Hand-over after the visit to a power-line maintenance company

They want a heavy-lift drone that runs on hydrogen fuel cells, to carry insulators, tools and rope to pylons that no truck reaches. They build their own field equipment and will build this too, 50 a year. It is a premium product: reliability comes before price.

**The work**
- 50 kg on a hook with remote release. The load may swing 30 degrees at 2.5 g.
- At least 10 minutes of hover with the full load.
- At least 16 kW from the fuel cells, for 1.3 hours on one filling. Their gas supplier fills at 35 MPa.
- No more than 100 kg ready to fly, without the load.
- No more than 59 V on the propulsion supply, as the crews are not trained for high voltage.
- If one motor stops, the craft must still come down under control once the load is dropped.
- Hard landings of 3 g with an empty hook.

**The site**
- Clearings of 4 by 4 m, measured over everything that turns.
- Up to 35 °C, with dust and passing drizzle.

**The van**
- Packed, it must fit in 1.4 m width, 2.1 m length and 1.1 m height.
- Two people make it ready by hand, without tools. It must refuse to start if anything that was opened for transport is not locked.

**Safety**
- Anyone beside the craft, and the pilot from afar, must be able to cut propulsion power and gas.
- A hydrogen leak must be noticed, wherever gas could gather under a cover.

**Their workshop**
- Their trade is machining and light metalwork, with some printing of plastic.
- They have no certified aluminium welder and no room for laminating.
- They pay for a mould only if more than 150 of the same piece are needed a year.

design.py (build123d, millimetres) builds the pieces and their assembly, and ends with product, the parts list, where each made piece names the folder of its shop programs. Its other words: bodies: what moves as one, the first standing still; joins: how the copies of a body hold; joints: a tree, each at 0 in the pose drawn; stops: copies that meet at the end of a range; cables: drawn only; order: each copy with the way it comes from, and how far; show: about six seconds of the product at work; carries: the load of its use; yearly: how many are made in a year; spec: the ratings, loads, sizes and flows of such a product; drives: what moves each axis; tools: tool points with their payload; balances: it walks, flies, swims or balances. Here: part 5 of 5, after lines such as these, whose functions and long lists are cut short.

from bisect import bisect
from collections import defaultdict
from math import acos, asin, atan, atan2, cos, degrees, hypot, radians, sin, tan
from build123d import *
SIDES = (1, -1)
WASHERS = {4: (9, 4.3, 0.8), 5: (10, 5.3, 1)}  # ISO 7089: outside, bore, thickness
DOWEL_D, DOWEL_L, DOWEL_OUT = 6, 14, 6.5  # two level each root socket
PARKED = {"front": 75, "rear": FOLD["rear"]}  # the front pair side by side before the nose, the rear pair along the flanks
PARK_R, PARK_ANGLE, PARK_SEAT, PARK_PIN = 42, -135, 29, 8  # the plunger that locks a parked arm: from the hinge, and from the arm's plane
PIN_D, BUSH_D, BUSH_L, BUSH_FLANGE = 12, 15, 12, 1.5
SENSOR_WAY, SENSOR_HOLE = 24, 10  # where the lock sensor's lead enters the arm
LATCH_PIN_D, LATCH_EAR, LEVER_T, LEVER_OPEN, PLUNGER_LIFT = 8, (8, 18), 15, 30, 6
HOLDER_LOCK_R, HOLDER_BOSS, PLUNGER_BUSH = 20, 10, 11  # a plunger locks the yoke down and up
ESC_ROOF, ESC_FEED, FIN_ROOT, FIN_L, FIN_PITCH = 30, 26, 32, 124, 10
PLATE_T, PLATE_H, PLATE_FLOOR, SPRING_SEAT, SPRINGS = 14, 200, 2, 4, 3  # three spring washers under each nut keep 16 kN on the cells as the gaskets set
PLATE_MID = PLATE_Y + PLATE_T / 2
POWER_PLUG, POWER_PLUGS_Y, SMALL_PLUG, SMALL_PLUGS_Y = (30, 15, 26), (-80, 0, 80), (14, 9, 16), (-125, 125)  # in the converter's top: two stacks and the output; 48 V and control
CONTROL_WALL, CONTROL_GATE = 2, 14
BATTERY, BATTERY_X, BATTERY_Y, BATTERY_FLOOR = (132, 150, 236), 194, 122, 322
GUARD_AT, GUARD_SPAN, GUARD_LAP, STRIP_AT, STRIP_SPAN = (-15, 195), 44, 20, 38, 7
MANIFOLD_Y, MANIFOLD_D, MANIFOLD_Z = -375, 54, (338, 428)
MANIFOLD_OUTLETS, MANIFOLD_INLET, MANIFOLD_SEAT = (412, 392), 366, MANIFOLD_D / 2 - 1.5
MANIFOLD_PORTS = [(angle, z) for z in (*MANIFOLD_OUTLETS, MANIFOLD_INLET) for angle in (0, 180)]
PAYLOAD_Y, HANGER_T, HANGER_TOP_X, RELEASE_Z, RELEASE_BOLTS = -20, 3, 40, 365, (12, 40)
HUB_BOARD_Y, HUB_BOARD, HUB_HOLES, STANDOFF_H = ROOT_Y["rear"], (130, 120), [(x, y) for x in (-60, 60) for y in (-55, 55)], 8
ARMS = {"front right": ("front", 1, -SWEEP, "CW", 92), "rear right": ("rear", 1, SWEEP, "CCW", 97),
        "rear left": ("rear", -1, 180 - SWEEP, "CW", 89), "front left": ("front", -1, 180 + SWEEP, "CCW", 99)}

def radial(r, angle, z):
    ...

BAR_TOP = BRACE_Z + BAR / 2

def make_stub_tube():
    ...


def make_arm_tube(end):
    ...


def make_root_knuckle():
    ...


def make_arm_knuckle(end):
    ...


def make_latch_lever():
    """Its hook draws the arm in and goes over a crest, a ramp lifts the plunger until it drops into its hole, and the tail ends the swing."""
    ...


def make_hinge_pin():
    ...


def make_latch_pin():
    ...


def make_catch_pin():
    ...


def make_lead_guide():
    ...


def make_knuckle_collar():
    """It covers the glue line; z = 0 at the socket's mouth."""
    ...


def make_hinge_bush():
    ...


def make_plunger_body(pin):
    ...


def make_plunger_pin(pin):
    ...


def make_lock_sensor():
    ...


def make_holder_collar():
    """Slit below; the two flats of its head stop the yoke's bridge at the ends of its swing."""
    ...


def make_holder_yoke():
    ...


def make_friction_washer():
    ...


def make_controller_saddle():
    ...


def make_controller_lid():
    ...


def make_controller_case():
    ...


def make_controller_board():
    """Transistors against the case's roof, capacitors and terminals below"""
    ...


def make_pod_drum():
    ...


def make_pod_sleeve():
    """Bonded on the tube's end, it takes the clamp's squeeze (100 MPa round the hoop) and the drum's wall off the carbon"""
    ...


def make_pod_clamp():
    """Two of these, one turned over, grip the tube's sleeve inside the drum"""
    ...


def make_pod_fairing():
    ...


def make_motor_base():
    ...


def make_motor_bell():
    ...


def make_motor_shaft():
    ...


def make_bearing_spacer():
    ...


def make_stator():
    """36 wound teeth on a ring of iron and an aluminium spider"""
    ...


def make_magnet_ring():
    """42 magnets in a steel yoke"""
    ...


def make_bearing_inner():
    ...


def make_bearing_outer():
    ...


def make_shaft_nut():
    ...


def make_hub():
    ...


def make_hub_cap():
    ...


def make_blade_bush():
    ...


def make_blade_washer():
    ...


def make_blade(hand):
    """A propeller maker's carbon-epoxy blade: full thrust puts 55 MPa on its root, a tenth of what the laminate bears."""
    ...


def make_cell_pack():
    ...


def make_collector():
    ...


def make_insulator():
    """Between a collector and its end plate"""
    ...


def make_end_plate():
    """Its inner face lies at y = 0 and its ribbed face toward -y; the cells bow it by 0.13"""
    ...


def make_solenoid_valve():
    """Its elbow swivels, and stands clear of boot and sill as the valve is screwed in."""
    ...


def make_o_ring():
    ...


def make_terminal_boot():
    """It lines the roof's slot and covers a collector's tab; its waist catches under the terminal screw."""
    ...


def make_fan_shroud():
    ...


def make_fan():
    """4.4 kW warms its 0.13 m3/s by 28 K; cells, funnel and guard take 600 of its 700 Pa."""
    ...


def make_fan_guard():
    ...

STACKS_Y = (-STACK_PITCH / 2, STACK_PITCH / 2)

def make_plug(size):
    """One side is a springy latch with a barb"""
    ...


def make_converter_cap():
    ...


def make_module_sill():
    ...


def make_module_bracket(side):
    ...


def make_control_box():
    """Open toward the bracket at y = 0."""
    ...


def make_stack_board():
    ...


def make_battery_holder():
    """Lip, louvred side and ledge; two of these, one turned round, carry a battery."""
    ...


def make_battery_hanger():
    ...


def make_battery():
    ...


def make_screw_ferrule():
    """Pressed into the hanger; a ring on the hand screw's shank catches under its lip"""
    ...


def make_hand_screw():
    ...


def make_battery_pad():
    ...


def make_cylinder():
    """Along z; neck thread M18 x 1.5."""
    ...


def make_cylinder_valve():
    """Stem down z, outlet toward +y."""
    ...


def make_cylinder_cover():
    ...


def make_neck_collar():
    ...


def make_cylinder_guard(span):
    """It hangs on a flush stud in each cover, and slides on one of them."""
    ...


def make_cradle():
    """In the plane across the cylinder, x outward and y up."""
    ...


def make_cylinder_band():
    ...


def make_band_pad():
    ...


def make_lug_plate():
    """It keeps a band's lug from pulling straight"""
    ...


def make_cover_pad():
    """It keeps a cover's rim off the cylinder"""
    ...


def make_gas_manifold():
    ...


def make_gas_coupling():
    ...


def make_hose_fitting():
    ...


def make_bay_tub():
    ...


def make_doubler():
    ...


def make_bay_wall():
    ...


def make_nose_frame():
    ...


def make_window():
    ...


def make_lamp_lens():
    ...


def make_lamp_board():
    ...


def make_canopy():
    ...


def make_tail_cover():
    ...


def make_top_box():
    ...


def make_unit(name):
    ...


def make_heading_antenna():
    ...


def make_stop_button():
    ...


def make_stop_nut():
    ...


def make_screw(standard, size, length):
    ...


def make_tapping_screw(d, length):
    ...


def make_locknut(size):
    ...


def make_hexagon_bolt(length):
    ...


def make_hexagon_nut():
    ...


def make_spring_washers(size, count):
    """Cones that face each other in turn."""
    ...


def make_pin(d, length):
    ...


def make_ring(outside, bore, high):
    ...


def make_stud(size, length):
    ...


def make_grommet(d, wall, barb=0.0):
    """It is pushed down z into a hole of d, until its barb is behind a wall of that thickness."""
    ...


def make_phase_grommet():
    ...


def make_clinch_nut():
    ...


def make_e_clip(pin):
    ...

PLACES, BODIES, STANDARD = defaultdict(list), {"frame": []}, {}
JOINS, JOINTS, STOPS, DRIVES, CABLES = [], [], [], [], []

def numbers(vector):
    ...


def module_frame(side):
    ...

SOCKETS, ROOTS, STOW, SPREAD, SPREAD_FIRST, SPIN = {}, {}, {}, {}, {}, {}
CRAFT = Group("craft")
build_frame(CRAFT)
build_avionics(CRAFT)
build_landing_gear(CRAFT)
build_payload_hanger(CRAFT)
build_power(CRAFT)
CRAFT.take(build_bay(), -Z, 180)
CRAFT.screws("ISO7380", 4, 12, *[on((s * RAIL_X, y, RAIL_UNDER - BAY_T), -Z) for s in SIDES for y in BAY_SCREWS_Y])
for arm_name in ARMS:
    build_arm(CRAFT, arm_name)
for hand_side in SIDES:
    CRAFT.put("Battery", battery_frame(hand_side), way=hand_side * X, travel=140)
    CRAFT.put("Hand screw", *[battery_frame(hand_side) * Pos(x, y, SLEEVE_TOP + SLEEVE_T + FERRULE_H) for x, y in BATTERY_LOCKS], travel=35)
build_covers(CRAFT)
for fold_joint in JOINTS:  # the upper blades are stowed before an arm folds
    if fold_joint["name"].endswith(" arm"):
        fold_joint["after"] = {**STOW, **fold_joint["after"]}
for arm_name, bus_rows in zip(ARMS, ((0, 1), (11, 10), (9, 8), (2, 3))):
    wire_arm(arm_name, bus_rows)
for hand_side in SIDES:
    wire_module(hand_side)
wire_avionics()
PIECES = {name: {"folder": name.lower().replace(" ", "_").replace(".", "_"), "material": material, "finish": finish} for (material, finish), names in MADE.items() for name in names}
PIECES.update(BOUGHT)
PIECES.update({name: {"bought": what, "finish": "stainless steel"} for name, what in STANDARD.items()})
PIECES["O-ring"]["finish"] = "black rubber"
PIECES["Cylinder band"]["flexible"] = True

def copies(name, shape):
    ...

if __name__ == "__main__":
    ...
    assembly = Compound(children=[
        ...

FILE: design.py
        *copies("Converter cap", make_converter_cap()),  # Converter cap
        *copies("Power plug", make_plug(POWER_PLUG)),  # Power plug
        *copies("Small plug", make_plug(SMALL_PLUG)),  # Small plug
        *copies("End plate", make_end_plate()),  # End plate
        *copies("Insulator", make_insulator()),  # Insulator
        *copies("Collector", make_collector()),  # Collector
        *copies("Cell pack", make_cell_pack()),  # Cell pack
        *copies("Spring washers M5", make_spring_washers(5, SPRINGS)),  # Spring washers M5
        *copies("Fan shroud", make_fan_shroud()),  # Fan shroud
        *copies("Fan", make_fan()),  # Fan
        *copies("Fan guard", make_fan_guard()),  # Fan guard
        *copies("Terminal boot", make_terminal_boot()),  # Terminal boot
        *copies("Solenoid valve", make_solenoid_valve()),  # Solenoid valve
        *copies("Control box", make_control_box()),  # Control box
        *copies("Box grommet", make_grommet(CONTROL_GATE, CONTROL_WALL, 0.7)),  # Box grommet
        *copies("Stack board", make_stack_board()),  # Stack board
        *copies("Module bracket right", make_module_bracket(1)),  # Module bracket right
        *copies("Module sill", make_module_sill()),  # Module sill
        *copies("Battery hanger", make_battery_hanger()),  # Battery hanger
        *copies("Screw ferrule", make_screw_ferrule()),  # Screw ferrule
        *copies("Battery pad", make_battery_pad()),  # Battery pad
        *copies("Battery holder", make_battery_holder()),  # Battery holder
        *copies("Cylinder", make_cylinder()),  # Cylinder
        *copies("Band pad", make_band_pad()),  # Band pad
        *copies("Cylinder band", make_cylinder_band()),  # Cylinder band
        *copies("Cradle", make_cradle()),  # Cradle
        *copies("Lug plate", make_lug_plate()),  # Lug plate
        *copies("Cylinder cover", make_cylinder_cover()),  # Cylinder cover
        *copies("Cover pad", make_cover_pad()),  # Cover pad
        *copies("Neck collar", make_neck_collar()),  # Neck collar
        *copies("Cylinder valve", make_cylinder_valve()),  # Cylinder valve
        *copies("Cylinder guard", make_cylinder_guard(GUARD_SPAN)),  # Cylinder guard
        *copies("Cylinder strip", make_cylinder_guard(STRIP_SPAN)),  # Cylinder strip
        *copies("Module bracket left", make_module_bracket(-1)),  # Module bracket left
        *copies("Nose frame", make_nose_frame()),  # Nose frame
        *copies("Lamp lens", make_lamp_lens()),  # Lamp lens
        *copies("Lamp board", make_lamp_board()),  # Lamp board
        *copies("Window", make_window()),  # Window
        *copies("Gas manifold", make_gas_manifold()),  # Gas manifold
        *copies("Gas coupling", make_gas_coupling()),  # Gas coupling
        *copies("Hose fitting", make_hose_fitting()),  # Hose fitting
        *copies("Bay tub", make_bay_tub()),  # Bay tub
        *copies("Doubler", make_doubler()),  # Doubler
        *copies("Camera", make_unit("Camera")),  # Camera
        *copies("Height radar", make_unit("Height radar")),  # Height radar
        *copies("Bay wall", make_bay_wall()),  # Bay wall
        *copies("Stub tube", make_stub_tube()),  # Stub tube
        *copies("Knuckle collar", make_knuckle_collar()),  # Knuckle collar
        *copies("Root knuckle", make_root_knuckle()),  # Root knuckle
        *copies("Lead guide", make_lead_guide()),  # Lead guide
        *copies("Arm knuckle front", make_arm_knuckle("front")),  # Arm knuckle front
        *copies("Hinge bush", make_hinge_bush()),  # Hinge bush
        *copies("Lock sensor", make_lock_sensor()),  # Lock sensor
        *copies("Arm tube front", make_arm_tube("front")),  # Arm tube front
        *copies("Sensor grommet", make_grommet(SENSOR_HOLE, 11)),  # Sensor grommet
        *copies("Holder collar", make_holder_collar()),  # Holder collar
        *copies("Friction washer", make_friction_washer()),  # Friction washer
        *copies("Holder yoke", make_holder_yoke()),  # Holder yoke
        *copies("Plunger bush", make_ring(PLUNGER_BUSH, 8, HOLDER_BOSS)),  # Plunger bush
        *copies("Holder plunger body", make_plunger_body(4)),  # Holder plunger body
        *copies("Holder plunger pin", make_plunger_pin(4)),  # Holder plunger pin
        *copies("Controller saddle", make_controller_saddle()),  # Controller saddle
        *copies("Controller lid", make_controller_lid()),  # Controller lid
        *copies("Feed grommet", make_grommet(ESC_FEED, 13)),  # Feed grommet
        *copies("Controller case", make_controller_case()),  # Controller case
        *copies("Controller board", make_controller_board()),  # Controller board
        *copies("Phase grommet", make_phase_grommet()),  # Phase grommet
        *copies("Pod sleeve", make_pod_sleeve()),  # Pod sleeve
        *copies("Pod drum", make_pod_drum()),  # Pod drum
        *copies("Pod clamp", make_pod_clamp()),  # Pod clamp
        *copies("Motor base", make_motor_base()),  # Motor base
        *copies("Bearing outer ring", make_bearing_outer()),  # Bearing outer ring
        *copies("Bearing inner ring", make_bearing_inner()),  # Bearing inner ring
        *copies("Bearing spacer", make_bearing_spacer()),  # Bearing spacer
        *copies("Stator", make_stator()),  # Stator
        *copies("Motor shaft", make_motor_shaft()),  # Motor shaft
        *copies("Shaft nut", make_shaft_nut()),  # Shaft nut
        *copies("Motor bell", make_motor_bell()),  # Motor bell
        *copies("Magnet ring", make_magnet_ring()),  # Magnet ring
        *copies("Hub", make_hub()),  # Hub
        *copies("Pod fairing", make_pod_fairing()),  # Pod fairing
        *copies("Blade bush", make_blade_bush()),  # Blade bush
        *copies("Blade washer", make_blade_washer()),  # Blade washer
        *copies("Blade CW", make_blade("CW")),  # Blade CW
        *copies("Hub cap", make_hub_cap()),  # Hub cap
        *copies("Blade CCW", make_blade("CCW")),  # Blade CCW
        *copies("Hinge pin", make_hinge_pin()),  # Hinge pin
        *copies("Latch lever", make_latch_lever()),  # Latch lever
        *copies("Latch pin", make_latch_pin()),  # Latch pin
        *copies("Catch pin", make_catch_pin()),  # Catch pin
        *copies("Plunger body", make_plunger_body(4)),  # Plunger body
        *copies("Plunger pin", make_plunger_pin(4)),  # Plunger pin
        *copies("Park plunger body", make_plunger_body(PARK_PIN)),  # Park plunger body
        *copies("Park plunger pin", make_plunger_pin(PARK_PIN)),  # Park plunger pin
        *copies("Arm knuckle rear", make_arm_knuckle("rear")),  # Arm knuckle rear
        *copies("Arm tube rear", make_arm_tube("rear")),  # Arm tube rear
        *copies("Hand screw", make_hand_screw()),  # Hand screw
        *copies("Battery", make_battery()),  # Battery
        *copies("Canopy", make_canopy()),  # Canopy
        *copies("Satellite antenna", make_unit("Satellite antenna")),  # Satellite antenna
        *copies("Top box", make_top_box()),  # Top box
        *copies("Heading antenna", make_heading_antenna()),  # Heading antenna
        *copies("Tail cover", make_tail_cover()),  # Tail cover
        *copies("Stop button", make_stop_button()),  # Stop button
        *copies("Stop button nut", make_stop_nut()),  # Stop button nut
        *copies("Button screw M3x6", make_screw("ISO7380", 3, 6)),  # Button screw M3x6
        *copies("Button screw M4x10", make_screw("ISO7380", 4, 10)),  # Button screw M4x10
        *copies("Button screw M4x12", make_screw("ISO7380", 4, 12)),  # Button screw M4x12
        *copies("Button screw M4x16", make_screw("ISO7380", 4, 16)),  # Button screw M4x16
        *copies("Button screw M4x20", make_screw("ISO7380", 4, 20)),  # Button screw M4x20
        *copies("Button screw M4x8", make_screw("ISO7380", 4, 8)),  # Button screw M4x8
        *copies("Button screw M5x12", make_screw("ISO7380", 5, 12)),  # Button screw M5x12
        *copies("Button screw M5x16", make_screw("ISO7380", 5, 16)),  # Button screw M5x16
        *copies("Button screw M8x20", make_screw("ISO7380", 8, 20)),  # Button screw M8x20
        *copies("Button screw M8x40", make_screw("ISO7380", 8, 40)),  # Button screw M8x40
        *copies("Cap screw M4x100", make_screw("ISO4762", 4, 100)),  # Cap screw M4x100
        *copies("Cap screw M4x12", make_screw("ISO4762", 4, 12)),  # Cap screw M4x12
        *copies("Cap screw M4x25", make_screw("ISO4762", 4, 25)),  # Cap screw M4x25
        *copies("Cap screw M4x65", make_screw("ISO4762", 4, 65)),  # Cap screw M4x65
        *copies("Cap screw M5x10", make_screw("ISO4762", 5, 10)),  # Cap screw M5x10
        *copies("Cap screw M5x100", make_screw("ISO4762", 5, 100)),  # Cap screw M5x100
        *copies("Cap screw M5x16", make_screw("ISO4762", 5, 16)),  # Cap screw M5x16
        *copies("Cap screw M5x20", make_screw("ISO4762", 5, 20)),  # Cap screw M5x20
        *copies("Cap screw M5x35", make_screw("ISO4762", 5, 35)),  # Cap screw M5x35
        *copies("Cap screw M5x40", make_screw("ISO4762", 5, 40)),  # Cap screw M5x40
        *copies("Cap screw M5x45", make_screw("ISO4762", 5, 45)),  # Cap screw M5x45
        *copies("Cap screw M5x50", make_screw("ISO4762", 5, 50)),  # Cap screw M5x50
        *copies("Cap screw M5x75", make_screw("ISO4762", 5, 75)),  # Cap screw M5x75
        *copies("Cap screw M5x8", make_screw("ISO4762", 5, 8)),  # Cap screw M5x8
        *copies("Cap screw M6x20", make_screw("ISO4762", 6, 20)),  # Cap screw M6x20
        *copies("Cap screw M6x35", make_screw("ISO4762", 6, 35)),  # Cap screw M6x35
        *copies("Cap screw M6x40", make_screw("ISO4762", 6, 40)),  # Cap screw M6x40
        *copies("Cap screw M6x65", make_screw("ISO4762", 6, 65)),  # Cap screw M6x65
        *copies("Cap screw M8x25", make_screw("ISO4762", 8, 25)),  # Cap screw M8x25
        *copies("Cap screw M8x45", make_screw("ISO4762", 8, 45)),  # Cap screw M8x45
        *copies("Cap screw M8x85", make_screw("ISO4762", 8, 85)),  # Cap screw M8x85
        *copies("Clinch nut M4", make_clinch_nut()),  # Clinch nut M4
        *copies("Dowel", make_pin(DOWEL_D, DOWEL_L)),  # Dowel
        *copies("E-clip 6", make_e_clip(LATCH_PIN_D)),  # E-clip 6
        *copies("E-clip 9", make_e_clip(PIN_D)),  # E-clip 9
        *copies("Hexagon bolt M6x16", make_hexagon_bolt(16)),  # Hexagon bolt M6x16
        *copies("Hexagon bolt M6x20", make_hexagon_bolt(20)),  # Hexagon bolt M6x20
        *copies("Locknut M4", make_locknut(4)),  # Locknut M4
        *copies("Locknut M5", make_locknut(5)),  # Locknut M5
        *copies("Locknut M6", make_locknut(6)),  # Locknut M6
        *copies("Locknut M8", make_locknut(8)),  # Locknut M8
        *copies("Nut M6", make_hexagon_nut()),  # Nut M6
        *copies("O-ring", make_o_ring()),  # O-ring
        *copies("Set screw M4x10", make_stud(4, 10)),  # Set screw M4x10
        *copies("Standoff M3x8", make_ring(4.2, 3, STANDOFF_H)),  # Standoff M3x8
        *copies("Standoff M5x25", make_ring(7.1, 5, BATTERY_FLOOR - BAR_TOP)),  # Standoff M5x25
        *copies("Stud M4x8", make_pin(4, 8)),  # Stud M4x8
        *copies("Tapping screw 2.9x13", make_tapping_screw(2.9, 13)),  # Tapping screw 2.9x13
        *copies("Tapping screw 2.9x16", make_tapping_screw(2.9, 16)),  # Tapping screw 2.9x16
        *copies("Tapping screw 2.9x6.5", make_tapping_screw(2.9, 6.5)),  # Tapping screw 2.9x6.5
        *copies("Tapping screw 2.9x9.5", make_tapping_screw(2.9, 9.5)),  # Tapping screw 2.9x9.5
        *copies("Tapping screw 4.8x22", make_tapping_screw(4.8, 22)),  # Tapping screw 4.8x22
        *copies("Tie rod", make_stud(5, 220)),  # Tie rod
        *copies("Washer M4", make_ring(*WASHERS[4])),  # Washer M4
        *copies("Washer M5", make_ring(*WASHERS[5])),  # Washer M5
    ])

UNLATCH = [{f"{name} plunger": PLUNGER_LIFT for name in ARMS}, {f"{name} latch": LEVER_OPEN for name in ARMS}]
FOLDED = {f"{name} arm": PARKED[ARMS[name][0]] for name in ARMS}
UNLOCK = {at: {f"{name} holder plunger": at for name in ARMS} for at in (0, PLUNGER_LIFT)}
PARK = {at: {f"{name} park plunger": at for name in ARMS} for at in (0, PLUNGER_LIFT)}
# From a cylinder's port of the manifold to a stack's, and through a stack from its supply valve to its purge valve
GAS_WAYS = [[Vector(0, MANIFOLD_Y) + radial(MANIFOLD_SEAT + 2, *MANIFOLD_PORTS[k]).position for k in (4, 0)],
            [(module_frame(1) * Pos(0, STACKS_Y[0] - s * PLATE_MID, s * (PLATE_H / 2 - 10))).position for s in SIDES]]
product = {
    "name": "Heavy-lift hydrogen fuel cell multirotor",
    "yearly": 50,
    "pieces": PIECES,
    "bodies": BODIES,
    "joins": JOINS,
    "joints": JOINTS,
    "stops": STOPS,
    "drives": DRIVES,
    "tools": [{"on": "Payload release-1", "at": [0, PAYLOAD_Y, RELEASE_Z - 86], "payload_kg": 50}],
    "balances": True,
    "carries": [{"on": ["Payload release-1"], "newtons": 490}],
    "cables": CABLES,
    "order": CRAFT.steps,
    "show": [{"move": STOW, "seconds": 0.7}, *({"move": move, "seconds": 0.2} for move in (*UNLATCH, PARK[PLUNGER_LIFT])), {"move": FOLDED, "seconds": 1},
             *({"move": move, "seconds": 0.2} for move in PARK.values()), {"move": dict.fromkeys(FOLDED, 0), "seconds": 1}, {"move": PARK[0], "seconds": 0.2},
             *({"move": dict.fromkeys(move, 0), "seconds": 0.2} for move in UNLATCH[::-1]),
             {"move": UNLOCK[PLUNGER_LIFT], "seconds": 0.2}, {"move": {**dict.fromkeys(STOW, 0), **SPREAD_FIRST}, "seconds": 0.7}, {"move": {**UNLOCK[0], **SPREAD}, "seconds": 0.7},
             {"move": {rotor: 1080 * sense for rotor, sense in SPIN.items()}, "seconds": 2.5, "steady": True}],
    "spec": {"grams": 100000, "volts": 59, "watts": 16000, "run_hours": 1.3,
             "loads": [{"on": "Payload release-1", "newtons": 1230, "way": way} for way in ([0, 0.5, -0.87], [0.5, 0, -0.87])],  # 50 kg swung 30 degrees at 2.5 g
             "flows": [{"of": "hydrogen", "bar": 0.7, "bore": 3, "in": numbers(inlet), "out": numbers(outlet)} for inlet, outlet in GAS_WAYS]},
}
